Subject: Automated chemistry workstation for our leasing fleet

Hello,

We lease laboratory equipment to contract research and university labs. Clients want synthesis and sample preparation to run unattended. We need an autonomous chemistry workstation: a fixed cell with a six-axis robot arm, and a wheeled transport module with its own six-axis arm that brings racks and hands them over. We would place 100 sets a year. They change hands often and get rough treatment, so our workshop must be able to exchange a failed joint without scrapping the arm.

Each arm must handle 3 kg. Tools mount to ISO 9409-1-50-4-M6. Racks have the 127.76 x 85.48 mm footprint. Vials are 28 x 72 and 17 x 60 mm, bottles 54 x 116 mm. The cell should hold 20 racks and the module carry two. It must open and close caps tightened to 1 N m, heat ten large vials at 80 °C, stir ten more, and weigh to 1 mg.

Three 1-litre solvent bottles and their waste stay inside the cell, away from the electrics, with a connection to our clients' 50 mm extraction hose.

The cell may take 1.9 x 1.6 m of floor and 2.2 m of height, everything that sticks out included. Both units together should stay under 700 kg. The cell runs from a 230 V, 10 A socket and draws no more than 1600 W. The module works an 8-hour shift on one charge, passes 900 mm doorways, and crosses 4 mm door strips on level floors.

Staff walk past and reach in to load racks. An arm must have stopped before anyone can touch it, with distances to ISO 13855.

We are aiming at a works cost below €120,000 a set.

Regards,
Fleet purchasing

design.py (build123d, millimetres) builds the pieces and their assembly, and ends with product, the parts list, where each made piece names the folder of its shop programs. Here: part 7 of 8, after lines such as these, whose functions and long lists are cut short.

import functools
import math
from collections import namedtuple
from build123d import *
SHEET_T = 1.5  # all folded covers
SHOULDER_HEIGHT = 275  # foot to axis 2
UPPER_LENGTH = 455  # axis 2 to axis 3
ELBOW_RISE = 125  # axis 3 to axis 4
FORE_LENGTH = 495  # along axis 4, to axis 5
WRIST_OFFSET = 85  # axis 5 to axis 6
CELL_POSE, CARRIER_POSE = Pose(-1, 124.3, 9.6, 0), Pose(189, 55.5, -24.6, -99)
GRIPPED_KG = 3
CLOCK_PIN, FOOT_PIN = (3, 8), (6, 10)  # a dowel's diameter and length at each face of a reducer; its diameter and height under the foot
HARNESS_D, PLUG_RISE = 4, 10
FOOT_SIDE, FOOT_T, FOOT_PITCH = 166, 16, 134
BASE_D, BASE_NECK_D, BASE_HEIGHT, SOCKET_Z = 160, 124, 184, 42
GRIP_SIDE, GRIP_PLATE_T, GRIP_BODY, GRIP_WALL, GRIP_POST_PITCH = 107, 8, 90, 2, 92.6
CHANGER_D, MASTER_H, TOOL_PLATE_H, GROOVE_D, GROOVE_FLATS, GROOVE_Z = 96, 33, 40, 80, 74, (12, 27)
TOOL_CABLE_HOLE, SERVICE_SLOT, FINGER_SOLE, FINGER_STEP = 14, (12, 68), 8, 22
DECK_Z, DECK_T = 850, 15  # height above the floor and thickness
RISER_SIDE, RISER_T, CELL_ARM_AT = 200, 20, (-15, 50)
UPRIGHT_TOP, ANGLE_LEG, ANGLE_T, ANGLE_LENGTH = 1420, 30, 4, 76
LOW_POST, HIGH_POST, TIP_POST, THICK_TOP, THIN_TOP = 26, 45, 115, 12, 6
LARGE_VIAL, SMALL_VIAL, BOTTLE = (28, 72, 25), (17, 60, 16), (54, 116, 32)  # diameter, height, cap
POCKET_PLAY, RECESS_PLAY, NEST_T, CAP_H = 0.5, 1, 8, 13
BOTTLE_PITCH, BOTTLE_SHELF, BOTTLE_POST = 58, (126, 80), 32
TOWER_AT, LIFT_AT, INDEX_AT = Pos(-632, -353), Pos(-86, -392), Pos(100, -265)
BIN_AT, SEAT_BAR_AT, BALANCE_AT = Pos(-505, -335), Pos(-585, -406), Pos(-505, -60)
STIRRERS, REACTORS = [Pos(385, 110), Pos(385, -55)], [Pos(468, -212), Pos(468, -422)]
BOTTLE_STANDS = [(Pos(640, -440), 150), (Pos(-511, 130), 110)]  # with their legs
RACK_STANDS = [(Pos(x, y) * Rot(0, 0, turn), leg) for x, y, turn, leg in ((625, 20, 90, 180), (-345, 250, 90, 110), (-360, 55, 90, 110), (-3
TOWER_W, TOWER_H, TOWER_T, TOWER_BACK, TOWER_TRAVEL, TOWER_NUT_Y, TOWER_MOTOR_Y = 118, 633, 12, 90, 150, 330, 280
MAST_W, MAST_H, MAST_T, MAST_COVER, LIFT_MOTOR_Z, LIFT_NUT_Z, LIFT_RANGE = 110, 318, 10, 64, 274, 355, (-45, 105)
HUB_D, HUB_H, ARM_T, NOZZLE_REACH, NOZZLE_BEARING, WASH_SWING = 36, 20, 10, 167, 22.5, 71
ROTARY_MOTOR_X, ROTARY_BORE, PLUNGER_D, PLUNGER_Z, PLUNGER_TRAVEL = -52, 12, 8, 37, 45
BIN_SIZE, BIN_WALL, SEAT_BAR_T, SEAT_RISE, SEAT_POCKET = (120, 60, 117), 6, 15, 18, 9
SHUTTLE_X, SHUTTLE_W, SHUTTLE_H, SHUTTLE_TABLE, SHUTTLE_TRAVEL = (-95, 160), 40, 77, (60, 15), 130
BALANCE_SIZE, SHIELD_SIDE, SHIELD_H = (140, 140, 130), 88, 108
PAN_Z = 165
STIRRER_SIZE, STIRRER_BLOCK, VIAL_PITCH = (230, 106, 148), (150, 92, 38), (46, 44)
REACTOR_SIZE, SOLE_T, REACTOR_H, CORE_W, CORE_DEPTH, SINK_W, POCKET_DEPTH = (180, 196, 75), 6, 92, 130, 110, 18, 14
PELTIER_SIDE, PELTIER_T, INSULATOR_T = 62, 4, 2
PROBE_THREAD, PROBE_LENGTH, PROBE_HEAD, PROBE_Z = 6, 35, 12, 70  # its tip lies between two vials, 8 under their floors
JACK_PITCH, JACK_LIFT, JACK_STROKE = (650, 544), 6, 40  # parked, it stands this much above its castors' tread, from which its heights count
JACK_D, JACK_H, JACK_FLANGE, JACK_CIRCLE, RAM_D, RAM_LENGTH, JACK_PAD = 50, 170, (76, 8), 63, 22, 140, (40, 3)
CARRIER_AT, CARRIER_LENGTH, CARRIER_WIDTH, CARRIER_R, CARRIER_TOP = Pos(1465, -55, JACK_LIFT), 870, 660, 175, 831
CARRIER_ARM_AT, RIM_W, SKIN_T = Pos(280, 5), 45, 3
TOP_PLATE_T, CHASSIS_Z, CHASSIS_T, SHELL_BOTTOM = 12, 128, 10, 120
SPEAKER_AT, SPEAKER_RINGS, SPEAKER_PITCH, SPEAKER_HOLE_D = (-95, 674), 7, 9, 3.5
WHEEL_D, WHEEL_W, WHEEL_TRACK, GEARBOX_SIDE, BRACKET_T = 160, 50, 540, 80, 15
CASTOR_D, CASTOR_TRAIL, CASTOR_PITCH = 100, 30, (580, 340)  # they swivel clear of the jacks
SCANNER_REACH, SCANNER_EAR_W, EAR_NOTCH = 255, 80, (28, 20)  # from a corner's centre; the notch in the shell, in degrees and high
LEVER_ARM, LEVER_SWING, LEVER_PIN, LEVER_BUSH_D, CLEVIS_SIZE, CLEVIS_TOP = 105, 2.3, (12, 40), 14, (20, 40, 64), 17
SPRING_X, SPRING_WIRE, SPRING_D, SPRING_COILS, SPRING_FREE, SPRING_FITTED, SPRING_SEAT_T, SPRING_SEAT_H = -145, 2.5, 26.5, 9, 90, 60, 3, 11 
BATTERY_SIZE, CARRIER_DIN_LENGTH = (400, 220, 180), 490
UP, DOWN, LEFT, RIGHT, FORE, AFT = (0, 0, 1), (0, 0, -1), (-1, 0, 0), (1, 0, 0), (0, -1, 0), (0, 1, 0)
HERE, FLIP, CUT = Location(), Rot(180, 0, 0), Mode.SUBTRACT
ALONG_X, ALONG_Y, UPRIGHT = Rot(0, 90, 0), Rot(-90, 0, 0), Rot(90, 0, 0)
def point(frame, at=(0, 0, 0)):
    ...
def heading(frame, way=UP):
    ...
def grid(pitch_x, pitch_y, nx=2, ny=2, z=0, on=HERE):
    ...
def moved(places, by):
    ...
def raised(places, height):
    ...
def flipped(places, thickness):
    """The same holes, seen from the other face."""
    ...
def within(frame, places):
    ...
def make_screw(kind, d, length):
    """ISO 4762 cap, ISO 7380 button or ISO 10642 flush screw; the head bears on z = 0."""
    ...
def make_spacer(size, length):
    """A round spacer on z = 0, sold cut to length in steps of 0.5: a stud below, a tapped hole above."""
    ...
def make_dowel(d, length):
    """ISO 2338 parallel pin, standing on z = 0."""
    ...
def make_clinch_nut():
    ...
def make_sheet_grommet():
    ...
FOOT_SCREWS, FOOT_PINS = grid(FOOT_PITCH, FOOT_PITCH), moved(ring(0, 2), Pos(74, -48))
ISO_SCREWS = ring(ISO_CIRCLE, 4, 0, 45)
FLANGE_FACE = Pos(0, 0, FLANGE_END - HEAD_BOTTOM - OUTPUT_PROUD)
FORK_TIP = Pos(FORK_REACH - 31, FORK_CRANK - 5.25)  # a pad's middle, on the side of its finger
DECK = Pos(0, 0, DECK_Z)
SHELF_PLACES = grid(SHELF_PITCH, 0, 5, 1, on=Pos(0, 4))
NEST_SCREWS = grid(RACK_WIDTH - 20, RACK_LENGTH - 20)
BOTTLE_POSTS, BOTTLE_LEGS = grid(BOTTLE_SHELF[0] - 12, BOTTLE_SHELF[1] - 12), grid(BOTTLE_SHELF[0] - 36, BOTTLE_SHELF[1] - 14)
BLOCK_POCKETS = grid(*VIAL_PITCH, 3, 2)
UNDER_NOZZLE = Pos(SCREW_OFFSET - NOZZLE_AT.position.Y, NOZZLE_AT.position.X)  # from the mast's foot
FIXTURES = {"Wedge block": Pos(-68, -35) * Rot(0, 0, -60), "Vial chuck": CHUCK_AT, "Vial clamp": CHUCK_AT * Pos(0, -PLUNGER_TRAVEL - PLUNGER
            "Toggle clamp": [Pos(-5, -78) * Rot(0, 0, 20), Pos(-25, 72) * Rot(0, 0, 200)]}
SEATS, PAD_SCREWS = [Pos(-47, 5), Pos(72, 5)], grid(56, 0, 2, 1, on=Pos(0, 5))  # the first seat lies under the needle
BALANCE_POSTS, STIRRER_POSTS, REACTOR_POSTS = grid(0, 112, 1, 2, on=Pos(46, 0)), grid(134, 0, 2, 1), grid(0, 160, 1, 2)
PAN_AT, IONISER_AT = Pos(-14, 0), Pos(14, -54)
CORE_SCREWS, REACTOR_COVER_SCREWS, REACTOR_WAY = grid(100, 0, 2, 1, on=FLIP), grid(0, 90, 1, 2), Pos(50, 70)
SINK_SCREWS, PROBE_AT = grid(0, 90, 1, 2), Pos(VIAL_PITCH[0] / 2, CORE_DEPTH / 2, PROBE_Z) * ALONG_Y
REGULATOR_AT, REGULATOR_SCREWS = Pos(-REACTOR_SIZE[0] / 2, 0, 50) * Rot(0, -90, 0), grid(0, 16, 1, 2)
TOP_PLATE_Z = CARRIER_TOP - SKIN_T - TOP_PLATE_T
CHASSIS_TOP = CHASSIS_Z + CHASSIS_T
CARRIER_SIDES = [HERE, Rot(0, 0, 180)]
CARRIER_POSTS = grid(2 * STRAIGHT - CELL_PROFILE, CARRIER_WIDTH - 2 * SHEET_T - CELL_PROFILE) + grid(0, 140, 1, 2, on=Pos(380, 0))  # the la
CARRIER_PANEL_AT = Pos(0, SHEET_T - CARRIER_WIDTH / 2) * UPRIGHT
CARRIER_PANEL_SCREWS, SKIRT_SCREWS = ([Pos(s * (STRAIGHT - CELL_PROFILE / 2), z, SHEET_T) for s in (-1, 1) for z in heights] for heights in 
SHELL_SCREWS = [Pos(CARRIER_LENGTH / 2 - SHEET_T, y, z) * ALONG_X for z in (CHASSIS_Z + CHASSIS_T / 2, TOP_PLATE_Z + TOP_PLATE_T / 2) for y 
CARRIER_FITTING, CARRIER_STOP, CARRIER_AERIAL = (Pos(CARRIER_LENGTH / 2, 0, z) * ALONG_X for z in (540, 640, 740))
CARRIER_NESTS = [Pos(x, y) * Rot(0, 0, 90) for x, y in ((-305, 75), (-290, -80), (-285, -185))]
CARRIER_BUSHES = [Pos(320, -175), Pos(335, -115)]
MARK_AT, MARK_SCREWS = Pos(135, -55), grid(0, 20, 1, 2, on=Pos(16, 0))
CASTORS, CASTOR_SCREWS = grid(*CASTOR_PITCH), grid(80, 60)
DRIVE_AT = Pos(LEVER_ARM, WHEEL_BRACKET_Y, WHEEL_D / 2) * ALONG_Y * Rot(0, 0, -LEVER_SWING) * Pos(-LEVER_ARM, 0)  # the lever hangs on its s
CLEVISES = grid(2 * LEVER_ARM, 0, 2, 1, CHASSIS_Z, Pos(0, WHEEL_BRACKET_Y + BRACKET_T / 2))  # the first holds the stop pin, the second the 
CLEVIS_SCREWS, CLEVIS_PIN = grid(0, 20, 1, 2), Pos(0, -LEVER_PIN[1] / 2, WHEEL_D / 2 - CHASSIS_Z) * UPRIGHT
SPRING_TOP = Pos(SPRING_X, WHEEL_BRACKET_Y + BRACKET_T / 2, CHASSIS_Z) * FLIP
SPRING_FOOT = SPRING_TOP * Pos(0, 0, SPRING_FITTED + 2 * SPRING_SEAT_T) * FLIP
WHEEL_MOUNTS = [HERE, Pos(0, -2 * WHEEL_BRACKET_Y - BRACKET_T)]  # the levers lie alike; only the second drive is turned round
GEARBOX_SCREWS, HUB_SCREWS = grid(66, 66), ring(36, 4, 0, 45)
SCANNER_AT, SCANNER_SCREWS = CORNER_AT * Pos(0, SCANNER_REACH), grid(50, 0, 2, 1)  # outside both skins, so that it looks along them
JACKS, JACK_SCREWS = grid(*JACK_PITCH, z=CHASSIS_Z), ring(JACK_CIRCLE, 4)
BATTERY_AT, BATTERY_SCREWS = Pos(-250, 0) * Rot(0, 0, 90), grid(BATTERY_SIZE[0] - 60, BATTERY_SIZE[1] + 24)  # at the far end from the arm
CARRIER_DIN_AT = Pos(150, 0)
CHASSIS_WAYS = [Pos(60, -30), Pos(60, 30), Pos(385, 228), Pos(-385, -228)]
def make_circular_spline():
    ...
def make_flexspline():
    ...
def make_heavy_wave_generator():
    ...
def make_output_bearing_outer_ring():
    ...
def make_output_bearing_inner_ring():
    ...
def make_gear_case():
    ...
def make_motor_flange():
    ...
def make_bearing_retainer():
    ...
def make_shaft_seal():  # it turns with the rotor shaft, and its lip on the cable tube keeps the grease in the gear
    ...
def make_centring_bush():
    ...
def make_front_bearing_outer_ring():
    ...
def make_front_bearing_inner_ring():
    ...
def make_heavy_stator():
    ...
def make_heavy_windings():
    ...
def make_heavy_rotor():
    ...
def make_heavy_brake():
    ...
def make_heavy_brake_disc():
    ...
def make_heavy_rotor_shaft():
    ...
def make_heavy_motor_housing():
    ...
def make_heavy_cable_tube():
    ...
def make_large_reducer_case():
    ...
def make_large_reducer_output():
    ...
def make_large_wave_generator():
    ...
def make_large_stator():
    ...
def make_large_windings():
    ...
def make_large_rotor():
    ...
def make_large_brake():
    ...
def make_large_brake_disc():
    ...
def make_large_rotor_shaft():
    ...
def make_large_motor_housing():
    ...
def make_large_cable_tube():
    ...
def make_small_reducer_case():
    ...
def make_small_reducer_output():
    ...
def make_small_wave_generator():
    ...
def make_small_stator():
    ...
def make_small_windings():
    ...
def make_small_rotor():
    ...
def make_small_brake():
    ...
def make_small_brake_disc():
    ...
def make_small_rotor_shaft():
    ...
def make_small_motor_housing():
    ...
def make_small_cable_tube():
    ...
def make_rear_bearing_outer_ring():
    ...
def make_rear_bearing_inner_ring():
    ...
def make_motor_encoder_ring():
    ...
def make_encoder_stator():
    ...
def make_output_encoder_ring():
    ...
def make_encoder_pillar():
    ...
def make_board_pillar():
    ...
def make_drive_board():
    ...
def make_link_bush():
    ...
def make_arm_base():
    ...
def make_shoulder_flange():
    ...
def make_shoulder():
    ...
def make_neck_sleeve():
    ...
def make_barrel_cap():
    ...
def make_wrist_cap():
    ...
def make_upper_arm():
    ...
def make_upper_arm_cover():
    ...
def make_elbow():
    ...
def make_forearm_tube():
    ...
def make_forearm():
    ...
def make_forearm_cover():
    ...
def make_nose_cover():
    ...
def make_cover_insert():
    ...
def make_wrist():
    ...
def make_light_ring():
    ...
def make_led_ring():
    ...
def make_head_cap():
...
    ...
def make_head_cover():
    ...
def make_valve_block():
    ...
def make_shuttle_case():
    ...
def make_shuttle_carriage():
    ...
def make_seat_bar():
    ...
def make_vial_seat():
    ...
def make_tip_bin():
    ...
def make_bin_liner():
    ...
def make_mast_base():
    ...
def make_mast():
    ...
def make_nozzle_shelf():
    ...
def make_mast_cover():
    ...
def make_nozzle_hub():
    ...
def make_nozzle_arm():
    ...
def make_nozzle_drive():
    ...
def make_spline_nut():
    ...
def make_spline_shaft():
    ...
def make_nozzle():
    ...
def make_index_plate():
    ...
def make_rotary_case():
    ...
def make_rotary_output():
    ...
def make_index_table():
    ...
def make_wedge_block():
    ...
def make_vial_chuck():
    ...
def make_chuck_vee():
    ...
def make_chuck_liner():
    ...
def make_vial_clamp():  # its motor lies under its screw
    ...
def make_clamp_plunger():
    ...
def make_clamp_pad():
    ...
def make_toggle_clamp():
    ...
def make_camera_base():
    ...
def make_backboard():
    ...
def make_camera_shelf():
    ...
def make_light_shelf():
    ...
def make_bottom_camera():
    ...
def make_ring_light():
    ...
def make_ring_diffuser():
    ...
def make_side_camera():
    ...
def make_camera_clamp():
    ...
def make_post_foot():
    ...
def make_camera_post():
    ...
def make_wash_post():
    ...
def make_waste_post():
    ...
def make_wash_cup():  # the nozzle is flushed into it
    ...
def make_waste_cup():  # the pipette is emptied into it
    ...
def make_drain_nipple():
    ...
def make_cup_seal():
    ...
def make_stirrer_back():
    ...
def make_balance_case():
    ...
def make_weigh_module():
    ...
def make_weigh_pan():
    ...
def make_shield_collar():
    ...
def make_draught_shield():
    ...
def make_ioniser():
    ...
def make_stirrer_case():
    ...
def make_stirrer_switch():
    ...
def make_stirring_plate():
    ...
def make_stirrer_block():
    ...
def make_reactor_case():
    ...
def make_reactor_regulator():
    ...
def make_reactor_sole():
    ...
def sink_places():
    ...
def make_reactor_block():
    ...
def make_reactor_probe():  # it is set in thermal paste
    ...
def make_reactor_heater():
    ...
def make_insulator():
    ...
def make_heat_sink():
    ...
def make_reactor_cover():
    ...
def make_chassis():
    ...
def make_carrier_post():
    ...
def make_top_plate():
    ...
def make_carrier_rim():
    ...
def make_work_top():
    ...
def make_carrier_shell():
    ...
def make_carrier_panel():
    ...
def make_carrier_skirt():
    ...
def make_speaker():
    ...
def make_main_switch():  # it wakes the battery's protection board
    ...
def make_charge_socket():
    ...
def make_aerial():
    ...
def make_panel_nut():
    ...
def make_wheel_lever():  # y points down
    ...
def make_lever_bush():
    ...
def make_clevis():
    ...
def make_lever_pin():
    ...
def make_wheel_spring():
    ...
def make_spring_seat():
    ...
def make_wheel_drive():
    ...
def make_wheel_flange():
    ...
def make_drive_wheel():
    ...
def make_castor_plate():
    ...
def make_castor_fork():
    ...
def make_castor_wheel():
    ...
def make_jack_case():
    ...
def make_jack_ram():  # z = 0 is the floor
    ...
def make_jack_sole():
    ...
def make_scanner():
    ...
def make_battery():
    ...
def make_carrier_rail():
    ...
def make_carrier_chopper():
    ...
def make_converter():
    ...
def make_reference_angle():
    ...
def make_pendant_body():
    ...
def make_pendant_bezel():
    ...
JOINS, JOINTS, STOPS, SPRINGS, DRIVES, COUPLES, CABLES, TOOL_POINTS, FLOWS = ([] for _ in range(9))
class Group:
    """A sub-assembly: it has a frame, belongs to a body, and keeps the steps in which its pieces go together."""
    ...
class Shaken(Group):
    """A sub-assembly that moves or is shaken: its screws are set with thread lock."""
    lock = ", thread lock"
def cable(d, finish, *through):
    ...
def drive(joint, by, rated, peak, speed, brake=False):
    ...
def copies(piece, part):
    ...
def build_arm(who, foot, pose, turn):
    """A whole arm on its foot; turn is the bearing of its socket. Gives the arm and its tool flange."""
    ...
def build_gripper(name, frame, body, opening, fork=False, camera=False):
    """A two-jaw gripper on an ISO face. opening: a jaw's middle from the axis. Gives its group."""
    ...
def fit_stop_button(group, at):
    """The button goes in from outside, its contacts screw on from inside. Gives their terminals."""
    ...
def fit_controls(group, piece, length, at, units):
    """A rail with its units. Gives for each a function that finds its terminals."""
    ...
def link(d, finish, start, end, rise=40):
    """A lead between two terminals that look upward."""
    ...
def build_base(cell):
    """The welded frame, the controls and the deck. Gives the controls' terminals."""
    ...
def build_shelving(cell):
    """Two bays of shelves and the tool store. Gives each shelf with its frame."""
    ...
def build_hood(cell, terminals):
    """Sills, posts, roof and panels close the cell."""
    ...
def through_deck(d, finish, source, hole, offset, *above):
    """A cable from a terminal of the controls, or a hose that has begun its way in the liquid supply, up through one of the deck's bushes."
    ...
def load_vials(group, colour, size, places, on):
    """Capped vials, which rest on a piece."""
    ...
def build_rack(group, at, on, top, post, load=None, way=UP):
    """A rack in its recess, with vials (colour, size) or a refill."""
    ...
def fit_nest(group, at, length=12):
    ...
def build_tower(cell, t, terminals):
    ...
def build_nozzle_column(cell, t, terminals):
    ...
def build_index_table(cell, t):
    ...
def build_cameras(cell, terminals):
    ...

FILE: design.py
def build_benches(cell, t, terminals):
    """Balance, stirrers and reactors."""
    balance, top = Group("balance case", DECK * BALANCE_AT), BALANCE_SIZE[2]
    module = cell.put("Weigh module", balance.frame * PAN_AT)
    cell.screw("Cap", 4, 16, within(balance.frame * PAN_AT, grid(0, 104, 1, 2, 6)))
    cell.spacers(4, top - SHEET_T, within(balance.frame, BALANCE_POSTS))
    case = balance.put("Balance case")
    shield = balance.put("Draught shield", PAN_AT * Pos(0, 0, top))
    balance.screw("Button", 3, 8, flipped(within(PAN_AT, grid(0, SHIELD_SIDE - BIN_WALL, 1, 2, top)), SHEET_T), reach=top)
    balance.join(balance.put("Ioniser", IONISER_AT * Pos(0, 0, top)), case, "glue")
    cell.add(balance, travel=260)
    cell.screw("Button", 4, 8, within(balance.frame, raised(BALANCE_POSTS, top)))
    cell.join(cell.put("Weigh pan", balance.frame * PAN_AT * Pos(0, 0, PAN_Z), travel=SHIELD_H), module, "rests")
    cell.join(cell.put("Shield collar", balance.frame * PAN_AT * Pos(0, 0, top + SHIELD_H), travel=20), shield, "rests")
    through_deck(5, "grey plastic", terminals["Sensor module"](-1, -2), "balance", (0, 3), balance.via((PAN_AT.position.X + 32, 3, 50), LEFT))
    through_deck(3, "black rubber", terminals["Sensor module"](-1, -3), "balance", (0, -4), balance.via((40, -30, 75), (-0.3, -0.6, 1)), *(balance.via(point(IONISER_AT, (0, 0, top - z)), UP) for z in (10, 0)))
    for k, at in enumerate(STIRRERS):
        stirrer, (length, width, top) = Group(f"stirrer {k + 1}", DECK * at), STIRRER_SIZE
        cell.spacers(4, top - SHEET_T, within(stirrer.frame, STIRRER_POSTS))
        case = stirrer.put("Stirrer case")
        stirrer.join(stirrer.put("Stirrer back", way=AFT, travel=20), case, "weld")  # TIG, ground flush
        stirrer.join(stirrer.put("Stirring plate", Pos(0, 0, top - SHEET_T), DOWN, top + 10), case, "glue")
        stirrer.join(stirrer.put("Stirrer switch", Pos(22 - length / 2, -width / 2, 20) * UPRIGHT, FORE, 25), case, "snap")
        cell.add(stirrer, travel=160)
        block = cell.put("Stirrer block", stirrer.frame * Pos(0, 0, top))
        cell.screw("Cap", 4, 20, within(stirrer.frame, raised(STIRRER_POSTS, top + 10)), reach=30)
        if k:
            load_vials(cell, "Yellow", "large", within(stirrer.frame, raised(BLOCK_POCKETS, top + 10)), block)
        through_deck(4, "red plastic", t(9 + k), f"stirrer {k}", (-3, 0), stirrer.via((18 - length / 2, 16 - width / 2, 20), FORE))
        through_deck(4, "black rubber", t(11 + k), f"stirrer {k}", (4, 0), stirrer.via((-40, 20, top - SHEET_T - 22), UP))
        cable(4, "red plastic", stirrer.via((26 - length / 2, 16 - width / 2, 20), AFT), stirrer.via((-40, -20, top - SHEET_T - 22), UP))
    for k, (at, colour) in enumerate(zip(REACTORS, ("Magenta", "Blue"))):
        top = REACTOR_SIZE[2]
        reactor = Group(f"reactor {k + 1}", DECK * at * Pos(0, 0, top + SOLE_T))
        cell.spacers(5, top - SHEET_T, within(DECK * at, REACTOR_POSTS))
        case = Group(f"reactor case {k + 1}", DECK * at)
        case.grommet(case.put("Reactor case"), REACTOR_WAY * Pos(0, 0, top))
        case.put("Reactor regulator", REGULATOR_AT * Pos(0, 0, -SHEET_T), RIGHT, 30)
        case.screw("Button", 3, 8, within(REGULATOR_AT, REGULATOR_SCREWS))
        cell.add(case)
        block = reactor.put("Reactor block")
        reactor.put("Reactor probe", PROBE_AT, AFT, PROBE_LENGTH + 5)
        reactor.put("Insulator", moved(CORE_SCREWS, FLIP), DOWN, 10)
        reactor.put("Reactor sole", Pos(0, 0, -SOLE_T), DOWN)
        reactor.screw("Flush", 5, 20, raised(CORE_SCREWS, SOLE_T))
        for side in sink_places():
            reactor.join(reactor.put("Reactor heater", side, heading(side), 30), block, "glue")
            reactor.put("Heat sink", side * Pos(0, 0, PELTIER_T), heading(side))
            reactor.screw("Button", 4, 16, within(side, raised(SINK_SCREWS, PELTIER_T + 4)), reach=30)
        cell.add(reactor)
        cell.screw("Flush", 5, 20, within(reactor.frame, REACTOR_POSTS), reach=100)
        cell.put("Insulator", within(reactor.frame, raised(REACTOR_COVER_SCREWS, REACTOR_H - INSULATOR_T)), travel=10)
        cell.put("Reactor cover", reactor.frame)
        cell.screw("Button", 4, 12, within(reactor.frame, raised(REACTOR_COVER_SCREWS, REACTOR_H + SHEET_T)))
        load_vials(cell, colour, "large", within(reactor.frame, raised(BLOCK_POCKETS, REACTOR_H - POCKET_DEPTH)), block)
        regulator = lambda y, way: case.via(point(REGULATOR_AT, (0, y, -22 - SHEET_T)), way)
        through_deck(5, "black rubber", t(13 + k), f"reactor {k}", (0, 0), regulator(0, LEFT))
        cable(2.5, "white plastic", regulator(28, RIGHT), case.via((15, 67, 35), (1, 0.2, 0)), *(reactor.via(point(REACTOR_WAY, (0, 0, z)), UP) for z in (-14, 4)),
              reactor.via((34, 86, 48), (-0.5, 0, 1)), reactor.via(point(PROBE_AT, (0, 0, PROBE_HEAD)), FORE))
        for s, (pole, colour) in [(s, lead) for s in (-1, 1) for lead in ((-1, "red"), (1, "black"))]:
            gap, rising = s * (CORE_W + PELTIER_T) / 2, [reactor.via(point(REACTOR_WAY, (2 * s, 2 * pole, z)), UP) for z in (-14, 4)]
            cable(2, f"{colour} plastic", regulator(20 - 3 * s + 1.2 * pole, RIGHT), case.via((15, 58 - 3 * s + 1.2 * pole, 35), (1, 0.3, 0)), *rising, reactor.via((gap - 9 * s, 73, 26 + 3 * pole), (s, 0, (1 + s) / 2)),
                  *(reactor.via((gap, y, 30 + 3 * pole), FORE) for y in (CORE_DEPTH / 2 + 4, PELTIER_SIDE / 2)))


def build_stands(cell, shelves):
    """Stands, racks, bottles and vials."""
    for at, leg in BOTTLE_STANDS:
        stand = Group("bottle stand", DECK * at * Pos(0, 0, leg + NEST_T))
        cell.spacers(4, leg, within(DECK * at, BOTTLE_LEGS))
        shelf = stand.put("Bottle shelf", Pos(0, 0, -NEST_T))
        stand.screw("Flush", 4, 16, BOTTLE_LEGS)
        stand.spacers(4, BOTTLE_POST, BOTTLE_POSTS)
        stand.put("Bottle guard", Pos(0, 0, BOTTLE_POST))
        stand.screw("Flush", 4, 20, raised(BOTTLE_POSTS, BOTTLE_POST + THICK_TOP))
        for p in grid(BOTTLE_PITCH, 0, 2, 1):
            stand.join(stand.unit(("Amber bottle", p), ("Bottle cap", p * Pos(0, 0, BOTTLE[1])), travel=60)[0], shelf, "rests")
        cell.steps += stand.steps
    empty, open_rack, tips, blue = ("Large", HIGH_POST), ("Small", HIGH_POST), ("Tip", TIP_POST, "Tip refill"), ("Large", HIGH_POST, ("Blue", "large"))
    for (at, leg), load in zip(RACK_STANDS, (tips, (*empty, ("Clear", "large")), blue, empty, empty)):
        cell.spacers(4, leg, within(DECK * at, NEST_SCREWS))
        build_rack(cell, *fit_nest(cell, DECK * at * Pos(0, 0, leg)), *load)
    small = lambda colour: ("Small", LOW_POST, (colour, "small"))
    stock = [{2: empty, 3: empty, 4: open_rack}, {1: small("Purple"), 3: small("Clear")}, {2: (*open_rack, "Needle refill"), 3: (*open_rack, "Filter refill")},
             {0: open_rack, 1: empty, 2: small("Magenta"), 3: tips, 4: blue}]
    for (shelf, at), racks in zip(shelves, stock):
        for k, load in racks.items():
            build_rack(cell, at * SHELF_PLACES[k], shelf, *load, way=FORE)


def build_wheel(carrier, side, k):
    """A wheel drive on its sprung lever, hung under the chassis in two clevises. Gives the drive's group."""
    arm, wheel, mount = f"wheel lever {k}", f"wheel {k}", Shaken(f"wheel mount {k}", carrier.frame * side)
    unit = Shaken(f"wheel drive {k}", mount.frame * DRIVE_AT, arm)
    motor = Shaken(f"wheel motor {k}", unit.frame * (HERE if k == 1 else Pos(0, 0, BRACKET_T) * Rot(0, 180, 0)), arm)
    lever = unit.put("Wheel lever")
    unit.join(unit.put("Lever bush", Pos(LEVER_ARM, 0), travel=20), lever, "press")
    drive(wheel, motor.unit(("Wheel drive", HERE), ("Wheel flange", HERE, wheel), way=DOWN), 22, 55, 720, brake=True)
    motor.screw("Button", 6, 25, raised(GEARBOX_SCREWS, BRACKET_T))
    motor.put("Drive wheel", Pos(0, 0, BRACKET_T + 10), body=wheel)
    motor.screw("Cap", 6, 20, raised(HUB_SCREWS, BRACKET_T + 35), wheel, 30)
    unit.steps += motor.steps
    unit.joint(arm, "hinge", arm, Pos(LEVER_ARM, 0, BRACKET_T / 2), (0, 2 * LEVER_SWING), on="frame")
    unit.joint(wheel, "hinge", wheel)
    mount.add(unit)
    mount.put("Spring seat", SPRING_FOOT, travel=20, body=arm)
    mount.screw("Cap", 5, 18, raised([SPRING_FOOT], SPRING_SEAT_H), arm)
    clevises = mount.put("Clevis", CLEVISES, travel=50)
    pins = mount.put("Lever pin", moved(CLEVISES, CLEVIS_PIN), FORE, 45)
    for pin, clevis in zip(pins, clevises):
        mount.join(pin, clevis, "glue")
    STOPS.extend({"joint": arm, "at": end, "between": [lever, pins[0]]} for end in (0, 2 * LEVER_SWING))
    carrier.put("Spring seat", side * SPRING_TOP, DOWN, 20)
    carrier.screw("Cap", 5, 18, raised([side * SPRING_TOP], SPRING_SEAT_H))
    ends = [point(mount.frame * seat, (0, 0, SPRING_SEAT_T)) for seat in (SPRING_TOP, SPRING_FOOT)]
    SPRINGS.append({"copy": carrier.put("Wheel spring", side * SPRING_FOOT * Pos(0, 0, SPRING_SEAT_T), DOWN, 30), "from": ["frame", ends[0]], "to": [arm, ends[1]]})
    carrier.add(mount, DOWN)
    carrier.screw("Cap", 8, 20, [side * c * p for c in CLEVISES for p in raised(CLEVIS_SCREWS, CHASSIS_T)])
    return motor


def build_carrier():
    """The transport module without its arm. Gives its group, and the way of the arm's cable up to its bush."""
    carrier, floor, top = Shaken("carrier", CARRIER_AT), Pos(0, 0, CHASSIS_TOP), Pos(0, 0, CARRIER_TOP)
    chassis = carrier.put("Chassis")
    for grommet in carrier.put("Grommet", within(floor, CHASSIS_WAYS), travel=20):
        carrier.join(grommet, chassis, "press")
    carrier.put("Carrier post", within(floor, CARRIER_POSTS))
    carrier.screw("Cap", 8, 30, flipped(within(floor, CARRIER_POSTS), CHASSIS_T))
    for k, place in enumerate(raised(CASTORS, CHASSIS_Z)):
        fork, wheel, axle = f"castor {k + 1}", f"castor wheel {k + 1}", place * Pos(-CASTOR_TRAIL, 0, CASTOR_D / 2 - CHASSIS_Z) * ALONG_Y
        carrier.unit(("Castor plate", place), ("Castor fork", place, fork), ("Castor wheel", axle, wheel), way=DOWN)
        carrier.screw("Cap", 8, 12, within(place, flipped(CASTOR_SCREWS, 3)))
        carrier.joint(fork, "hinge", fork, place)
        carrier.joint(wheel, "hinge", wheel, axle, on=fork)
    for k, place in enumerate(JACKS, 1):
        ram, foot = f"jack {k}", place * Pos(0, 0, -CHASSIS_Z - JACK_LIFT)
        drive(ram, carrier.unit(("Jack case", place), ("Jack ram", foot, ram), ("Jack sole", foot, ram), way=DOWN, travel=JACK_H + 10)[:2], 1500, 2000, 8, brake=True)
        carrier.screw("Cap", 5, 18, within(place, flipped(JACK_SCREWS, JACK_FLANGE[1])))
        carrier.joint(ram, "slide", ram, place, (0, JACK_STROKE))
    drives = [build_wheel(carrier, side, k) for k, side in enumerate(WHEEL_MOUNTS, 1)]
    for side in CARRIER_SIDES:
        carrier.put("Scanner", side * SCANNER_AT * Pos(0, 0, CHASSIS_Z), DOWN)
        carrier.screw("Cap", 5, 18, within(floor * side * SCANNER_AT, SCANNER_SCREWS))
    carrier.put("Slot nut", [side * CARRIER_PANEL_AT * p * Pos(0, 0, -SHEET_T) * Rot(0, 0, 90) for side in CARRIER_SIDES for p in CARRIER_PANEL_SCREWS + SKIRT_SCREWS], travel=700)
    carrier.put("Battery", floor * BATTERY_AT, travel=750)
    carrier.screw("Cap", 6, 16, within(floor * BATTERY_AT, raised(BATTERY_SCREWS, 3)))
    t = fit_controls(carrier, "Carrier rail", CARRIER_DIN_LENGTH, floor * CARRIER_DIN_AT, ("Contactor", "Contactor", "Fuse block", "Carrier chopper", "Converter", "Safety relay", "Controller"))
    plate = carrier.put("Top plate")
    carrier.screw("Flush", 8, 30, raised(CARRIER_POSTS, TOP_PLATE_Z + TOP_PLATE_T))
    work_top = carrier.put("Work top", top * Pos(0, 0, -SKIN_T))
    carrier.dowels(FOOT_PIN[0], 2 * FOOT_PIN[1], within(top * CARRIER_ARM_AT, raised(FOOT_PINS, -FOOT_PIN[1])), plate)
    for grommet in carrier.put("Grommet", within(top, CARRIER_BUSHES), travel=20):
        carrier.join(grommet, plate, "press")
    wake = carrier.via(point(floor * BATTERY_AT, (0, 30 - BATTERY_SIZE[1] / 2, BATTERY_SIZE[2])), UP)  # the main switch works the pack's protection board
    for k, side in enumerate(CARRIER_SIDES):
        shell, panel = Group(f"carrier end {k + 1}", carrier.frame * side), Group(f"carrier side {k + 1}", carrier.frame * side * CARRIER_PANEL_AT)
        shell.put("Carrier shell")
        stop = fit_stop_button(shell, CARRIER_STOP)
        for piece, at in ((("Main switch", "Charge socket")[k], CARRIER_FITTING), ("Aerial", CARRIER_AERIAL)):
            shell.put(piece, at, RIGHT, 50)
            shell.put("Panel nut", at * Pos(0, 0, -SHEET_T) * FLIP, LEFT, 50)
        carrier.add_along(shell, (0, 0, EAR_NOTCH[1] + 8), point(side, (250, 0, 0)))
        carrier.screw("Button", 4, 8, within(side, raised(SHELL_SCREWS, SHEET_T)))
        sheet = panel.put("Carrier panel")
        panel.join(panel.put("Speaker", Pos(*SPEAKER_AT), DOWN), sheet, "glue")
        carrier.add(panel, heading(side, FORE))
        carrier.put("Carrier skirt", side * CARRIER_PANEL_AT, heading(side, FORE))
        carrier.screw("Button", 5, 10, within(side * CARRIER_PANEL_AT, CARRIER_PANEL_SCREWS + SKIRT_SCREWS))
        sign, way, hole = 1 - 2 * k, point(floor * CHASSIS_WAYS[1 - k]), point(floor * CHASSIS_WAYS[2 + k])
        cable(5, "yellow plastic", t["Safety relay"](sign, 0.7), stop)
        cable(3, "black rubber", t["Controller"](sign, 4), shell.via(point(CARRIER_AERIAL, (0, 0, -16)), RIGHT))
        cable(6 if k else 3, "red plastic", t["Fuse block"](sign, -2) if k else wake, shell.via(point(CARRIER_FITTING, (0, 0, -24 if k else -40)), RIGHT))
        cable(3, "black rubber", t["Controller"](-1, 2 + k), panel.via((*SPEAKER_AT, -46), UP))
        cable(8, "orange plastic", t["Fuse block"](-1, 3.5 - k), carrier.via((way[0] + 22, way[1] - 34 + 26 * k, 290), (-1, 1.2 - k, -0.2)), carrier.via(way, DOWN), carrier.via((way[0], way[1], CHASSIS_Z - 4), DOWN), drives[k].via((sign * 30, 0, -180), (-sign, 0, 0)))
        cable(5, "yellow plastic", t["Safety relay"](sign, -0.7), carrier.via((hole[0] - 60 * sign, hole[1] - 40 * sign, 420), (sign, 0.6 * sign, 0)), carrier.via((hole[0], hole[1], 340), DOWN),
              carrier.via((hole[0], hole[1], CHASSIS_Z - 4), DOWN), carrier.via(point(side * SCANNER_AT, (0, -36, CHASSIS_Z - 28)), heading(side * SCANNER_AT, AFT)))
        far, near = (lambda x, jack=jack: carrier.via(point(jack, (x, 0, JACK_H)), UP) for jack in JACKS[k::2])
        link(5, "orange plastic", t["Fuse block"](1, k - 0.3), near(10), 70)
        link(5, "orange plastic", near(-10), far(10), 50)
    carrier.join(carrier.put("Carrier rim", top * Pos(0, 0, -SKIN_T)), plate, "glue")  # structural tape
    pole = lambda s: carrier.via(point(floor * BATTERY_AT, (30 * s, 30 - BATTERY_SIZE[1] / 2, BATTERY_SIZE[2] + 10)), UP)
    link(8, "red plastic", pole(-1), t["Contactor"](-1, -1.5))
    link(8, "red plastic", t["Contactor"](1, -1.5), t["Second contactor"](1, -1.5), -50)
    link(8, "red plastic", t["Second contactor"](-1, -1.5), t["Fuse block"](-1, 0), -20)
    link(6, "red plastic", t["Contactor"](-1, 0), t["Fuse block"](-1, -3.5), 10)
    link(8, "black rubber", pole(1), t["Fuse block"](-1, 1.2), 65)
    link(6, "red plastic", t["Fuse block"](1, 1.5), t["Carrier chopper"](1, 1), -30)
    link(4, "red plastic", t["Fuse block"](1, -1), t["Converter"](1, -1), 10)
    link(4, "blue plastic", t["Converter"](1, 1), t["Controller"](1, -3))
    link(4, "blue plastic", t["Converter"](-1, -1), t["Safety relay"](-1, 0), 10)
    for k, name in enumerate(("Contactor", "Second contactor")):
        link(4, "yellow plastic", t["Safety relay"](1, -1.4 - 0.6 * k), t[name](1, 1.5), 65 - 15 * k)
    link(4, "yellow plastic", t["Safety relay"](-1, -1.6), t["Fuse block"](1, 2.5), 30)
    link(5, "yellow plastic", t["Safety relay"](-1, 1.6), t["Controller"](-1, 0), -10)
    link(4, "#7040a0 plastic", t["Controller"](-1, -3), t["Fuse block"](1, 3.5), 90)

    nests = [fit_nest(carrier, top * at, 16) for at in CARRIER_NESTS]
    carrier.put("Reference angle", top * MARK_AT)
    carrier.screw("Button", 4, 16, within(top * MARK_AT, raised(MARK_SCREWS, ANGLE_T)))
    for (at, nest), load in zip(nests, (("Large", HIGH_POST, ("Blue", "large")), ("Small", LOW_POST, ("Yellow", "small")))):
        build_rack(carrier, carrier.frame * at, nest, *load)
    pendant = top * Pos(175, 195)
    carrier.join(carrier.unit(("Pendant body", pendant), ("Pendant bezel", pendant))[0], work_top, "rests")
    bushes = [[carrier.via(point(top * b, (0, 0, z)), UP) for z in (-60, 4)] for b in CARRIER_BUSHES]
    cable(7, "black rubber", t["Safety relay"](1, 1.6), *bushes[1], carrier.via((385, -60, CARRIER_TOP + 14), (0.3, 1, -0.3)), carrier.via((400, 20, CARRIER_TOP + 5), AFT),
          carrier.via((370, 150, CARRIER_TOP + 5), (-0.5, 1, 0)), carrier.via(point(pendant, (108, 0, 20)), LEFT))
    return carrier, [t["Fuse block"](1, -3), *bushes[0]]


def build_all():
    cell = Group("cell")
    terminals = build_base(cell)
    station = lambda k: terminals["Station driver"](1, k / 2 - 2)
    build_stands(cell, build_shelving(cell))
    riser = cell.put("Arm riser", DECK * Pos(*CELL_ARM_AT))
    cell.dowels(FOOT_PIN[0], RISER_T + 2 * FOOT_PIN[1], within(DECK * Pos(*CELL_ARM_AT), raised(FOOT_PINS, -FOOT_PIN[1])), riser)
    arm, hand = build_arm("cell", DECK * Pos(*CELL_ARM_AT, RISER_T), CELL_POSE, 180)
    tool = Shaken("cell tool", hand.frame * FLANGE_FACE, hand.body)
    tool.put("Changer master")
    tool.screw("Cap", 6, 16, raised(ISO_SCREWS, GRIP_PLATE_T), reach=40)
    tool.put("Changer plate", Pos(0, 0, MASTER_H))
    arm.steps += tool.steps
    grip = build_gripper("cell", tool.frame * Pos(0, 0, MASTER_H + TOOL_PLATE_H), hand.body, 24)
    mount_arm(cell, arm, grip, 50, 150)
    cable(HARNESS_D, "orange plastic", *hand.outlet, tool.via((0, 0, 2), UP), tool.via((TOOL_CABLE_HOLE / 2, 0, 24), (0.5, 0, 1)))
    cable(3, "black rubber", tool.via((-38, 0, 5), LEFT), tool.via((-68, 0, 4), LEFT), tool.via((-80, 0, 14), UP), tool.via((-62, 0, 24), RIGHT))  # on to the changer's contacts
    through_deck(10, "white plastic", terminals["Fuse block"](-1, -2), "arm", (0, 0), arm.inlet)
    build_tower(cell, station, terminals)
    build_nozzle_column(cell, station, terminals)
    build_index_table(cell, station)
    build_cameras(cell, terminals)
    build_benches(cell, station, terminals)
    build_hood(cell, terminals)

    carrier, supply = build_carrier()
    arm, hand = build_arm("carrier", carrier.frame * CARRIER_ARM_AT * Pos(0, 0, CARRIER_TOP), CARRIER_POSE, 0)
    grip = build_gripper("carrier", hand.frame * FLANGE_FACE, hand.body, 29, fork=True, camera=True)
    mount_arm(carrier, arm, grip, 30, 130)
    cable(HARNESS_D, "orange plastic", *hand.outlet, grip.socket)
    cable(10, "white plastic", *supply, arm.via((85, -115, SOCKET_Z + 4), (0.6, 1, 0)), arm.inlet)
    cell.add(carrier, RIGHT, 600)
    return cell.steps


def mount_arm(group, arm, grip, screw, tool_point):
    """The foot is screwed down before the links go on."""
    first = next(k for k, step in enumerate(arm.steps) if step.get("put", [""])[0].startswith("Shoulder flange"))
    group.steps += arm.steps[:first]
    group.screw("Cap", 8, screw, within(group.frame.inverse() * arm.frame, raised(FOOT_SCREWS, FOOT_T)))
    group.steps += arm.steps[first:] + grip.steps
    TOOL_POINTS.append({"on": grip.plate, "at": point(grip.frame, (0, 0, tool_point)), "payload_kg": GRIPPED_KG})


def reach(who, x, y, z, turn=0):
    """The joint values that bring an arm's upright tool over x, y with axis 5 at the height z; turn: of the tool, from its bearing as drawn."""
    foot, pose = (Pos(*CELL_ARM_AT, DECK_Z + RISER_T), CELL_POSE) if who == "cell" else (CARRIER_AT * CARRIER_ARM_AT * Pos(0, 0, CARRIER_TOP), CARRIER_POSE)
    way, fore = Vector(x, y, z - SHOULDER_HEIGHT) - foot.position, math.hypot(FORE_LENGTH, ELBOW_RISE)
    out = math.hypot(way.X, way.Y) - WRIST_OFFSET
    span = math.hypot(out, way.Z)
    corner = lambda a, b, c: math.degrees(math.acos((a * a + b * b - c * c) / (2 * a * b)))
    j1 = (math.degrees(math.atan2(way.Y, way.X)) - pose.swing + 180) % 360 - 180
    j2 = math.degrees(math.atan2(way.Z, out)) + corner(UPPER_LENGTH, span, fore) - pose.upper
    j3 = corner(UPPER_LENGTH, fore, span) - 180 - math.degrees(math.atan2(ELBOW_RISE, FORE_LENGTH)) - pose.fore + pose.upper
    return {f"{who} J{k}": round(v, 2) for k, v in enumerate((j1, j2, j3, 0, -j2 - j3, j1 + turn), 1)}


def show():
    vial, chuck, shelf = (point(at)[:2] for at in (REACTORS[0] * BLOCK_POCKETS[0], INDEX_AT * FIXTURES["Vial chuck"], LIFT_AT * UNDER_NOZZLE))
    seat, rack = point(SEAT_BAR_AT * SEATS[0], (SHUTTLE_TRAVEL, 0, 0))[:2], point(CARRIER_AT * CARRIER_NESTS[1], (0, FORK_TIP.position.X, 0))[:2]
    clear_of_cell, home = reach("carrier", 1190, rack[1], 1420), {f"{who} J{k}": 0 for who in ("cell", "carrier") for k in range(1, 7)}
    clamped = PLUNGER_TRAVEL - LARGE_VIAL[0] / 2
    moves = [(1.2, {**reach("cell", *vial, 1540), **clear_of_cell, "dosing head": TOWER_TRAVEL}),
             (1, {**reach("cell", *vial, 1437), **reach("carrier", 1190, rack[1], 1420, -180), "carrier grip": 12.7}),
             (0.4, {"cell grip": -27.9, "carrier J4": 15}),
             (0.3, reach("cell", *vial, 1452)),
             (0.8, {**reach("cell", *vial, 1560), **reach("carrier", *rack, 1230, -180)}),
             (0.6, {"cell J4": 25, **reach("carrier", *rack, 1120, -180)}),
             (0.6, {"cell J4": -15, "carrier grip": -14.3}),
             (0.8, {**reach("cell", *chuck, 1560), **reach("carrier", *rack, 1260, -180)}),
             (0.8, {**reach("cell", *chuck, 1429), "nozzle swing": WASH_SWING, "vial clamp": clamped / 2}),
             (0.8, {"vial clamp": clamped}),
             (0.6, reach("cell", *chuck, 1430, -90)),
             (0.6, reach("cell", *chuck, 1429)),
             (1.6, {**reach("cell", *chuck, 1660), **reach("carrier", 1190, rack[1], 1420, -180), "vial clamp": 0}),
             (0.8, {**reach("cell", *shelf, 1660), **clear_of_cell, "index": -120}),
             (0.6, {**reach("cell", *shelf, 1543), "shuttle": SHUTTLE_TRAVEL / 2}),
             (0.6, {**reach("cell", *shelf, 1660), "shuttle": SHUTTLE_TRAVEL}),
             (1, {**reach("cell", *seat, 1660, 90), **{k: 0 for k in home if "carrier" in k}, "carrier grip": 0}),
             (0.5, {**reach("cell", *seat, 1520, 90), "nozzle swing": 0}),
             (0.5, reach("cell", *seat, 1391, 90)),
             (0.3, {"cell grip": 0}),
             (0.5, {**reach("cell", *seat, 1520, 90), "nozzle arm": LIFT_RANGE[0]}),
             (0.6, reach("cell", *seat, 1660, 90)),
             (0.7, {**reach("cell", *shelf, 1660), "shuttle": 0}),
             (1, {**home, "dosing head": TOWER_TRAVEL / 4})]
    return [{"move": move, "seconds": seconds} for seconds, move in moves]


ORDER, SHOW = build_all(), show()


if __name__ == "__main__":
    assembly = Compound(children=[
        *copies("Frame leg", make_frame_leg()),  # Frame leg
        *copies("Foot plate", make_foot_plate()),  # Foot plate
        *copies("Long rail", make_long_rail()),  # Long rail
        *copies("Short rail", make_short_rail()),  # Short rail
        *copies("Levelling foot", make_levelling_foot()),  # Levelling foot
        *copies("Foot nut", make_foot_nut()),  # Foot nut
        *copies("Electrical tray", make_electrical_tray()),  # Electrical tray
        *copies("Cell rail", make_cell_rail()),  # Cell rail
        *copies("Earth block", make_earth_block()),  # Earth block
        *copies("Breaker", make_breaker()),  # Breaker
        *copies("Drive supply", make_drive_supply()),  # Drive supply
        *copies("Logic supply", make_logic_supply()),  # Logic supply
        *copies("Contactor", make_contactor()),  # Contactor
        *copies("Fuse block", make_fuse_block()),  # Fuse block
        *copies("Switch isolator", make_switch_isolator()),  # Switch isolator
        *copies("Sensor module", make_sensor_module()),  # Sensor module
        *copies("Station driver", make_station_driver()),  # Station driver
        *copies("Controller", make_controller()),  # Controller
        *copies("Safety relay", make_safety_relay()),  # Safety relay

        *copies("Brake chopper", make_brake_chopper()),  # Brake chopper
        *copies("Spacer M5x300", make_spacer(5, 300)),  # Spacer M5x300
        *copies("Drip roof", make_drip_roof()),  # Drip roof
        *copies("Earth washer", make_earth_washer()),  # Earth washer
        *copies("Earth lug", make_earth_lug()),  # Earth lug
        *copies("Supply shelf", make_supply_shelf()),  # Supply shelf
        *copies("Metering pump", make_metering_pump()),  # Metering pump
        *copies("Solvent cabinet", make_solvent_cabinet()),  # Solvent cabinet
        *copies("Spill tray", make_spill_tray()),  # Spill tray
        *copies("Flask", make_flask()),  # Flask
        *copies("Waste canister", make_waste_canister()),  # Waste canister
        *copies("Level switch", make_level_switch()),  # Level switch
        *copies("Cabinet door", make_cabinet_door()),  # Cabinet door
        *copies("Deck", make_deck()),  # Deck
        *copies("Grommet", make_grommet()),  # Grommet
        *copies("Upright", make_upright()),  # Upright
        *copies("Slot nut", make_slot_nut()),  # Slot nut
        *copies("Shelf angle", make_shelf_angle()),  # Shelf angle
        *copies("Shelf", make_shelf()),  # Shelf
        *copies("Upright cap", make_upright_cap()),  # Upright cap
        *copies("Tool shelf", make_tool_shelf()),  # Tool shelf
        *copies("Store post", make_store_post()),  # Store post
        *copies("Store cap", make_store_cap()),  # Store cap
        *copies("Tool holder", make_tool_holder()),  # Tool holder
        *copies("Changer plate", make_changer_plate()),  # Changer plate
        *copies("Pipette", make_pipette()),  # Pipette
        *copies("Gripper top", make_gripper_top()),  # Gripper top
        *copies("Flange pin", make_flange_pin()),  # Flange pin
        *copies("Spacer M5x90", make_spacer(5, 90)),  # Spacer M5x90
        *copies("Fork cover", make_fork_cover()),  # Fork cover
        *copies("Cover grommet", make_cover_grommet()),  # Cover grommet
        *copies("Jaw plate", make_jaw_plate()),  # Jaw plate
        *copies("Gripper motor", make_gripper_motor()),  # Gripper motor
        *copies("Gripper motor shaft", make_gripper_motor_shaft()),  # Gripper motor shaft
        *copies("Pinion", make_pinion()),  # Pinion
        *copies("Jaw rail", make_jaw_rail()),  # Jaw rail
        *copies("Jaw carriage", make_jaw_carriage()),  # Jaw carriage
        *copies("Jaw", make_jaw()),  # Jaw
        *copies("Jaw rack", make_jaw_rack()),  # Jaw rack
        *copies("Fork block", make_fork_block()),  # Fork block
        *copies("Fork finger", make_fork_finger()),  # Fork finger
        *copies("Dowel pin 3x12", make_dowel(3, 12)),  # Dowel pin 3x12
        *copies("Finger pad", make_finger_pad()),  # Finger pad
        *copies("Spacer M4x150", make_spacer(4, 150)),  # Spacer M4x150
        *copies("Bottle shelf", make_bottle_shelf()),  # Bottle shelf
        *copies("Spacer M4x32", make_spacer(4, 32)),  # Spacer M4x32
        *copies("Bottle guard", make_bottle_guard()),  # Bottle guard
        *copies("Amber bottle", make_amber_bottle()),  # Amber bottle
        *copies("Bottle cap", make_bottle_cap()),  # Bottle cap
        *copies("Spacer M4x110", make_spacer(4, 110)),  # Spacer M4x110
        *copies("Spacer M4x180", make_spacer(4, 180)),  # Spacer M4x180
        *copies("Rack nest", make_rack_nest()),  # Rack nest
        *copies("Rack base", make_rack_base()),  # Rack base
        *copies("Spacer M3x115", make_spacer(3, 115)),  # Spacer M3x115
        *copies("Tip rack top", make_tip_rack_top()),  # Tip rack top
        *copies("Tip refill", make_tip_refill()),  # Tip refill
        *copies("Spacer M3x45", make_spacer(3, 45)),  # Spacer M3x45
        *copies("Large rack top", make_large_rack_top()),  # Large rack top
        *copies("Clear large vial", make_large_vial()),  # Clear large vial
        *copies("Large cap", make_large_cap()),  # Large cap
        *copies("Blue large vial", make_large_vial()),  # Blue large vial
        *copies("Spacer M4x50", make_spacer(4, 50)),  # Spacer M4x50
        *copies("Spacer M4x70", make_spacer(4, 70)),  # Spacer M4x70
        *copies("Small rack top", make_small_rack_top()),  # Small rack top
        *copies("Spacer M3x26", make_spacer(3, 26)),  # Spacer M3x26
        *copies("Purple small vial", make_small_vial()),  # Purple small vial
        *copies("Small cap", make_small_cap()),  # Small cap
        *copies("Clear small vial", make_small_vial()),  # Clear small vial
        *copies("Needle refill", make_needle_refill()),  # Needle refill
        *copies("Filter refill", make_filter_refill()),  # Filter refill
        *copies("Magenta small vial", make_small_vial()),  # Magenta small vial
        *copies("Arm riser", make_arm_riser()),  # Arm riser
        *copies("Dowel pin 6x40", make_dowel(6, 40)),  # Dowel pin 6x40
        *copies("Large reducer case", make_large_reducer_case()),  # Large reducer case
        *copies("Large reducer output", make_large_reducer_output()),  # Large reducer output
        *copies("Large wave generator", make_large_wave_generator()),  # Large wave generator
        *copies("Dowel pin 3x8", make_dowel(3, 8)),  # Dowel pin 3x8
        *copies("Large rotor shaft", make_large_rotor_shaft()),  # Large rotor shaft
        *copies("Large rotor", make_large_rotor()),  # Large rotor
        *copies("Large motor housing", make_large_motor_housing()),  # Large motor housing
        *copies("Large stator", make_large_stator()),  # Large stator
        *copies("Large windings", make_large_windings()),  # Large windings
        *copies("Rear bearing outer ring", make_rear_bearing_outer_ring()),  # Rear bearing outer ring
        *copies("Rear bearing inner ring", make_rear_bearing_inner_ring()),  # Rear bearing inner ring
        *copies("Large brake", make_large_brake()),  # Large brake
        *copies("Large brake disc", make_large_brake_disc()),  # Large brake disc
        *copies("Encoder pillar", make_encoder_pillar()),  # Encoder pillar
        *copies("Large cable tube", make_large_cable_tube()),  # Large cable tube
        *copies("Motor encoder ring", make_motor_encoder_ring()),  # Motor encoder ring
        *copies("Encoder stator", make_encoder_stator()),  # Encoder stator
        *copies("Output encoder ring", make_output_encoder_ring()),  # Output encoder ring
        *copies("Board pillar", make_board_pillar()),  # Board pillar
        *copies("Drive board", make_drive_board()),  # Drive board
        *copies("Output bearing outer ring", make_output_bearing_outer_ring()),  # Output bearing outer ring
        *copies("Output bearing inner ring", make_output_bearing_inner_ring()),  # Output bearing inner ring
        *copies("Centring bush", make_centring_bush()),  # Centring bush
        *copies("Flexspline", make_flexspline()),  # Flexspline
        *copies("Gear case", make_gear_case()),  # Gear case
        *copies("Circular spline", make_circular_spline()),  # Circular spline
        *copies("Motor flange", make_motor_flange()),  # Motor flange
        *copies("Front bearing outer ring", make_front_bearing_outer_ring()),  # Front bearing outer ring
        *copies("Front bearing inner ring", make_front_bearing_inner_ring()),  # Front bearing inner ring
        *copies("Bearing retainer", make_bearing_retainer()),  # Bearing retainer
        *copies("Heavy rotor shaft", make_heavy_rotor_shaft()),  # Heavy rotor shaft
        *copies("Shaft seal", make_shaft_seal()),  # Shaft seal
        *copies("Heavy wave generator", make_heavy_wave_generator()),  # Heavy wave generator
        *copies("Heavy rotor", make_heavy_rotor()),  # Heavy rotor
        *copies("Heavy motor housing", make_heavy_motor_housing()),  # Heavy motor housing
        *copies("Heavy stator", make_heavy_stator()),  # Heavy stator
        *copies("Heavy windings", make_heavy_windings()),  # Heavy windings
        *copies("Heavy brake", make_heavy_brake()),  # Heavy brake
        *copies("Heavy brake disc", make_heavy_brake_disc()),  # Heavy brake disc
        *copies("Heavy cable tube", make_heavy_cable_tube()),  # Heavy cable tube
        *copies("Small reducer case", make_small_reducer_case()),  # Small reducer case
        *copies("Small reducer output", make_small_reducer_output()),  # Small reducer output
        *copies("Small wave generator", make_small_wave_generator()),  # Small wave generator
        *copies("Small rotor shaft", make_small_rotor_shaft()),  # Small rotor shaft
        *copies("Small rotor", make_small_rotor()),  # Small rotor
        *copies("Small motor housing", make_small_motor_housing()),  # Small motor housing
        *copies("Small stator", make_small_stator()),  # Small stator
        *copies("Small windings", make_small_windings()),  # Small windings
        *copies("Small brake", make_small_brake()),  # Small brake
        *copies("Small brake disc", make_small_brake_disc()),  # Small brake disc
        *copies("Small cable tube", make_small_cable_tube()),  # Small cable tube
        *copies("Arm base", make_arm_base()),  # Arm base
        *copies("Arm socket", make_arm_socket()),  # Arm socket
        *copies("Arm plug", make_arm_plug()),  # Arm plug
        *copies("Shoulder flange", make_shoulder_flange()),  # Shoulder flange
        *copies("Link bush", make_link_bush()),  # Link bush
        *copies("Shoulder", make_shoulder()),  # Shoulder
        *copies("Barrel cap", make_barrel_cap()),  # Barrel cap
        *copies("Neck sleeve", make_neck_sleeve()),  # Neck sleeve
        *copies("Forearm tube", make_forearm_tube()),  # Forearm tube
        *copies("Elbow", make_elbow()),  # Elbow
        *copies("Upper arm", make_upper_arm()),  # Upper arm
        *copies("Upper arm cover", make_upper_arm_cover()),  # Upper arm cover
        *copies("Wrist", make_wrist()),  # Wrist
        *copies("Wrist cap", make_wrist_cap()),  # Wrist cap
        *copies("Light ring", make_light_ring()),  # Light ring
        *copies("LED ring", make_led_ring()),  # LED ring
        *copies("Head cap", make_head_cap()),  # Head cap
        *copies("Forearm", make_forearm()),  # Forearm
        *copies("Nose cover", make_nose_cover()),  # Nose cover
        *copies("Cover insert", make_cover_insert()),  # Cover insert
        *copies("Forearm cover", make_forearm_cover()),  # Forearm cover
        *copies("Tool flange", make_tool_flange()),  # Tool flange
        *copies("Changer master", make_changer_master()),  # Changer master
        *copies("Gripper cover", make_gripper_cover()),  # Gripper cover
        *copies("Vial gripper motor", make_vial_gripper_motor()),  # Vial gripper motor
        *copies("Vial gripper motor shaft", make_vial_gripper_motor_shaft()),  # Vial gripper motor shaft
        *copies("Pin finger", make_pin_finger()),  # Pin finger
        *copies("Finger pin", make_finger_pin()),  # Finger pin
        *copies("Finger sleeve", make_finger_sleeve()),  # Finger sleeve
        *copies("Shuttle case", make_shuttle_case()),  # Shuttle case
        *copies("Shuttle carriage", make_shuttle_carriage()),  # Shuttle carriage
        *copies("Seat bar", make_seat_bar()),  # Seat bar
        *copies("Spacer M4x18", make_spacer(4, 18)),  # Spacer M4x18
        *copies("Vial seat", make_vial_seat()),  # Vial seat
        *copies("Lift motor", make_lift_motor()),  # Lift motor
        *copies("Lift screw", make_lift_screw()),  # Lift screw
        *copies("Lift nut", make_lift_nut()),  # Lift nut
        *copies("Lift plate", make_lift_plate()),  # Lift plate
        *copies("Nut arm", make_nut_arm()),  # Nut arm
        *copies("Tower column", make_tower_column()),  # Tower column
        *copies("Tower base", make_tower_base()),  # Tower base
        *copies("Tower rail", make_tower_rail()),  # Tower rail
        *copies("Tower carriage", make_tower_carriage()),  # Tower carriage
        *copies("Tower lid", make_tower_lid()),  # Tower lid
        *copies("Head slide", make_head_slide()),  # Head slide
        *copies("Syringe pump", make_syringe_pump()),  # Syringe pump
        *copies("Spacer M4x57", make_spacer(4, 57)),  # Spacer M4x57
        *copies("Spacer M4x78", make_spacer(4, 78)),  # Spacer M4x78
        *copies("Tower back", make_tower_back()),  # Tower back
        *copies("Sheet grommet", make_sheet_grommet()),  # Sheet grommet
        *copies("Clinch nut", make_clinch_nut()),  # Clinch nut
        *copies("Conduit fitting", make_conduit_fitting()),  # Conduit fitting
        *copies("Valve block", make_valve_block()),  # Valve block
        *copies("Head cover", make_head_cover()),  # Head cover
        *copies("Tip bin", make_tip_bin()),  # Tip bin
        *copies("Bin liner", make_bin_liner()),  # Bin liner
        *copies("Nozzle drive", make_nozzle_drive()),  # Nozzle drive
        *copies("Spline nut", make_spline_nut()),  # Spline nut
        *copies("Spline shaft", make_spline_shaft()),  # Spline shaft
        *copies("Nozzle hub", make_nozzle_hub()),  # Nozzle hub
        *copies("Nozzle arm", make_nozzle_arm()),  # Nozzle arm
        *copies("Nozzle", make_nozzle()),  # Nozzle
        *copies("Mast", make_mast()),  # Mast
        *copies("Mast base", make_mast_base()),  # Mast base
        *copies("Nozzle shelf", make_nozzle_shelf()),  # Nozzle shelf
        *copies("Spacer M4x54", make_spacer(4, 54)),  # Spacer M4x54
        *copies("Mast cover", make_mast_cover()),  # Mast cover
        *copies("Spacer M6x67", make_spacer(6, 67)),  # Spacer M6x67
        *copies("Index plate", make_index_plate()),  # Index plate
        *copies("Rotary case", make_rotary_case()),  # Rotary case
        *copies("Rotary output", make_rotary_output()),  # Rotary output
        *copies("Index table", make_index_table()),  # Index table
        *copies("Wedge block", make_wedge_block()),  # Wedge block
        *copies("Toggle clamp", make_toggle_clamp()),  # Toggle clamp
        *copies("Vial chuck", make_vial_chuck()),  # Vial chuck
        *copies("Chuck vee", make_chuck_vee()),  # Chuck vee
        *copies("Chuck liner", make_chuck_liner()),  # Chuck liner
        *copies("Vial clamp", make_vial_clamp()),  # Vial clamp
        *copies("Clamp plunger", make_clamp_plunger()),  # Clamp plunger
        *copies("Clamp pad", make_clamp_pad()),  # Clamp pad
        *copies("Camera base", make_camera_base()),  # Camera base
        *copies("Backboard", make_backboard()),  # Backboard
        *copies("Camera shelf", make_camera_shelf()),  # Camera shelf
        *copies("Bottom camera", make_bottom_camera()),  # Bottom camera
        *copies("Light shelf", make_light_shelf()),  # Light shelf
        *copies("Ring light", make_ring_light()),  # Ring light
        *copies("Ring diffuser", make_ring_diffuser()),  # Ring diffuser
        *copies("Post foot", make_post_foot()),  # Post foot
        *copies("Camera post", make_camera_post()),  # Camera post
        *copies("Wash post", make_wash_post()),  # Wash post
        *copies("Wash cup", make_wash_cup()),  # Wash cup
        *copies("Drain nipple", make_drain_nipple()),  # Drain nipple
        *copies("Cup seal", make_cup_seal()),  # Cup seal
        *copies("Waste post", make_waste_post()),  # Waste post
        *copies("Waste cup", make_waste_cup()),  # Waste cup
        *copies("Camera clamp", make_camera_clamp()),  # Camera clamp
        *copies("Side camera", make_side_camera()),  # Side camera
        *copies("Weigh module", make_weigh_module()),  # Weigh module
        *copies("Spacer M4x128.5", make_spacer(4, 128.5)),  # Spacer M4x128.5
        *copies("Balance case", make_balance_case()),  # Balance case
        *copies("Draught shield", make_draught_shield()),  # Draught shield
        *copies("Ioniser", make_ioniser()),  # Ioniser
        *copies("Weigh pan", make_weigh_pan()),  # Weigh pan
        *copies("Shield collar", make_shield_collar()),  # Shield collar
        *copies("Spacer M4x146.5", make_spacer(4, 146.5)),  # Spacer M4x146.5
        *copies("Stirrer case", make_stirrer_case()),  # Stirrer case
        *copies("Stirrer back", make_stirrer_back()),  # Stirrer back
        *copies("Stirring plate", make_stirring_plate()),  # Stirring plate
        *copies("Stirrer switch", make_stirrer_switch()),  # Stirrer switch
        *copies("Stirrer block", make_stirrer_block()),  # Stirrer block
        *copies("Yellow large vial", make_large_vial()),  # Yellow large vial
        *copies("Spacer M5x73.5", make_spacer(5, 73.5)),  # Spacer M5x73.5
        *copies("Reactor case", make_reactor_case()),  # Reactor case
        *copies("Reactor regulator", make_reactor_regulator()),  # Reactor regulator
        *copies("Reactor block", make_reactor_block()),  # Reactor block
        *copies("Reactor probe", make_reactor_probe()),  # Reactor probe
        *copies("Insulator", make_insulator()),  # Insulator
        *copies("Reactor sole", make_reactor_sole()),  # Reactor sole
        *copies("Reactor heater", make_reactor_heater()),  # Reactor heater
        *copies("Heat sink", make_heat_sink()),  # Heat sink
        *copies("Reactor cover", make_reactor_cover()),  # Reactor cover
        *copies("Magenta large vial", make_large_vial()),  # Magenta large vial
        *copies("Left sill", make_left_sill()),  # Left sill
        *copies("Front post", make_front_post()),  # Front post
        *copies("Back post", make_back_post()),  # Back post
        *copies("Right sill", make_right_sill()),  # Right sill
        *copies("Front sill", make_front_sill()),  # Front sill
        *copies("Bolt socket", make_bolt_socket()),  # Bolt socket
        *copies("Back sill", make_back_sill()),  # Back sill
        *copies("Door catch", make_door_catch()),  # Door catch
        *copies("Fascia", make_fascia()),  # Fascia
        *copies("Fascia end", make_fascia_end()),  # Fascia end
        *copies("Header beam", make_header_beam()),  # Header beam
        *copies("Door stop", make_door_stop()),  # Door stop
        *copies("Header bracket", make_header_bracket()),  # Header bracket
        *copies("Fume sensor", make_fume_sensor()),  # Fume sensor
        *copies("Nut", make_nut()),  # Nut
        *copies("Ceiling rail", make_ceiling_rail()),  # Ceiling rail
        *copies("Light bar", make_light_bar()),  # Light bar
        *copies("Side beam", make_side_beam()),  # Side beam
        *copies("Roof", make_roof()),  # Roof
        *copies("Left panel", make_left_panel()),  # Left panel
        *copies("Earth stud", make_earth_stud()),  # Earth stud
        *copies("Right panel", make_right_panel()),  # Right panel
        *copies("End panel", make_end_panel()),  # End panel
        *copies("Stop button", make_stop_button()),  # Stop button
        *copies("Stop contacts", make_stop_contacts()),  # Stop contacts
        *copies("Mains inlet", make_mains_inlet()),  # Mains inlet
        *copies("Inlet boot", make_inlet_boot()),  # Inlet boot
        *copies("Scanner angle", make_scanner_angle()),  # Scanner angle
        *copies("Scanner", make_scanner()),  # Scanner
        *copies("Chassis", make_chassis()),  # Chassis
        *copies("Carrier post", make_carrier_post()),  # Carrier post
        *copies("Castor plate", make_castor_plate()),  # Castor plate
        *copies("Castor fork", make_castor_fork()),  # Castor fork
        *copies("Castor wheel", make_castor_wheel()),  # Castor wheel
        *copies("Jack case", make_jack_case()),  # Jack case
        *copies("Jack ram", make_jack_ram()),  # Jack ram
        *copies("Jack sole", make_jack_sole()),  # Jack sole
        *copies("Wheel lever", make_wheel_lever()),  # Wheel lever
        *copies("Lever bush", make_lever_bush()),  # Lever bush
        *copies("Wheel drive", make_wheel_drive()),  # Wheel drive
        *copies("Wheel flange", make_wheel_flange()),  # Wheel flange
        *copies("Drive wheel", make_drive_wheel()),  # Drive wheel
        *copies("Spring seat", make_spring_seat()),  # Spring seat
        *copies("Clevis", make_clevis()),  # Clevis
        *copies("Lever pin", make_lever_pin()),  # Lever pin
        *copies("Wheel spring", make_wheel_spring()),  # Wheel spring
        *copies("Battery", make_battery()),  # Battery
        *copies("Carrier rail", make_carrier_rail()),  # Carrier rail
        *copies("Carrier chopper", make_carrier_chopper()),  # Carrier chopper
        *copies("Converter", make_converter()),  # Converter
        *copies("Top plate", make_top_plate()),  # Top plate
        *copies("Work top", make_work_top()),  # Work top
        *copies("Dowel pin 6x20", make_dowel(6, 20)),  # Dowel pin 6x20
        *copies("Carrier shell", make_carrier_shell()),  # Carrier shell
        *copies("Main switch", make_main_switch()),  # Main switch
        *copies("Panel nut", make_panel_nut()),  # Panel nut
        *copies("Aerial", make_aerial()),  # Aerial
        *copies("Carrier panel", make_carrier_panel()),  # Carrier panel
        *copies("Speaker", make_speaker()),  # Speaker
        *copies("Carrier skirt", make_carrier_skirt()),  # Carrier skirt
        *copies("Charge socket", make_charge_socket()),  # Charge socket
        *copies("Carrier rim", make_carrier_rim()),  # Carrier rim
        *copies("Reference angle", make_reference_angle()),  # Reference angle
        *copies("Yellow small vial", make_small_vial()),  # Yellow small vial
        *copies("Pendant body", make_pendant_body()),  # Pendant body
        *copies("Pendant bezel", make_pendant_bezel()),  # Pendant bezel
        *copies("Camera plate", make_camera_plate()),  # Camera plate
        *copies("Wrist camera", make_wrist_camera()),  # Wrist camera
        *copies("Code reader", make_code_reader()),  # Code reader
        *copies("Button screw M3x8", make_screw("Button", 3, 8)),  # Button screw M3x8
        *copies("Button screw M4x8", make_screw("Button", 4, 8)),  # Button screw M4x8
        *copies("Button screw M4x8, thread lock", make_screw("Button", 4, 8)),  # Button screw M4x8, thread lock
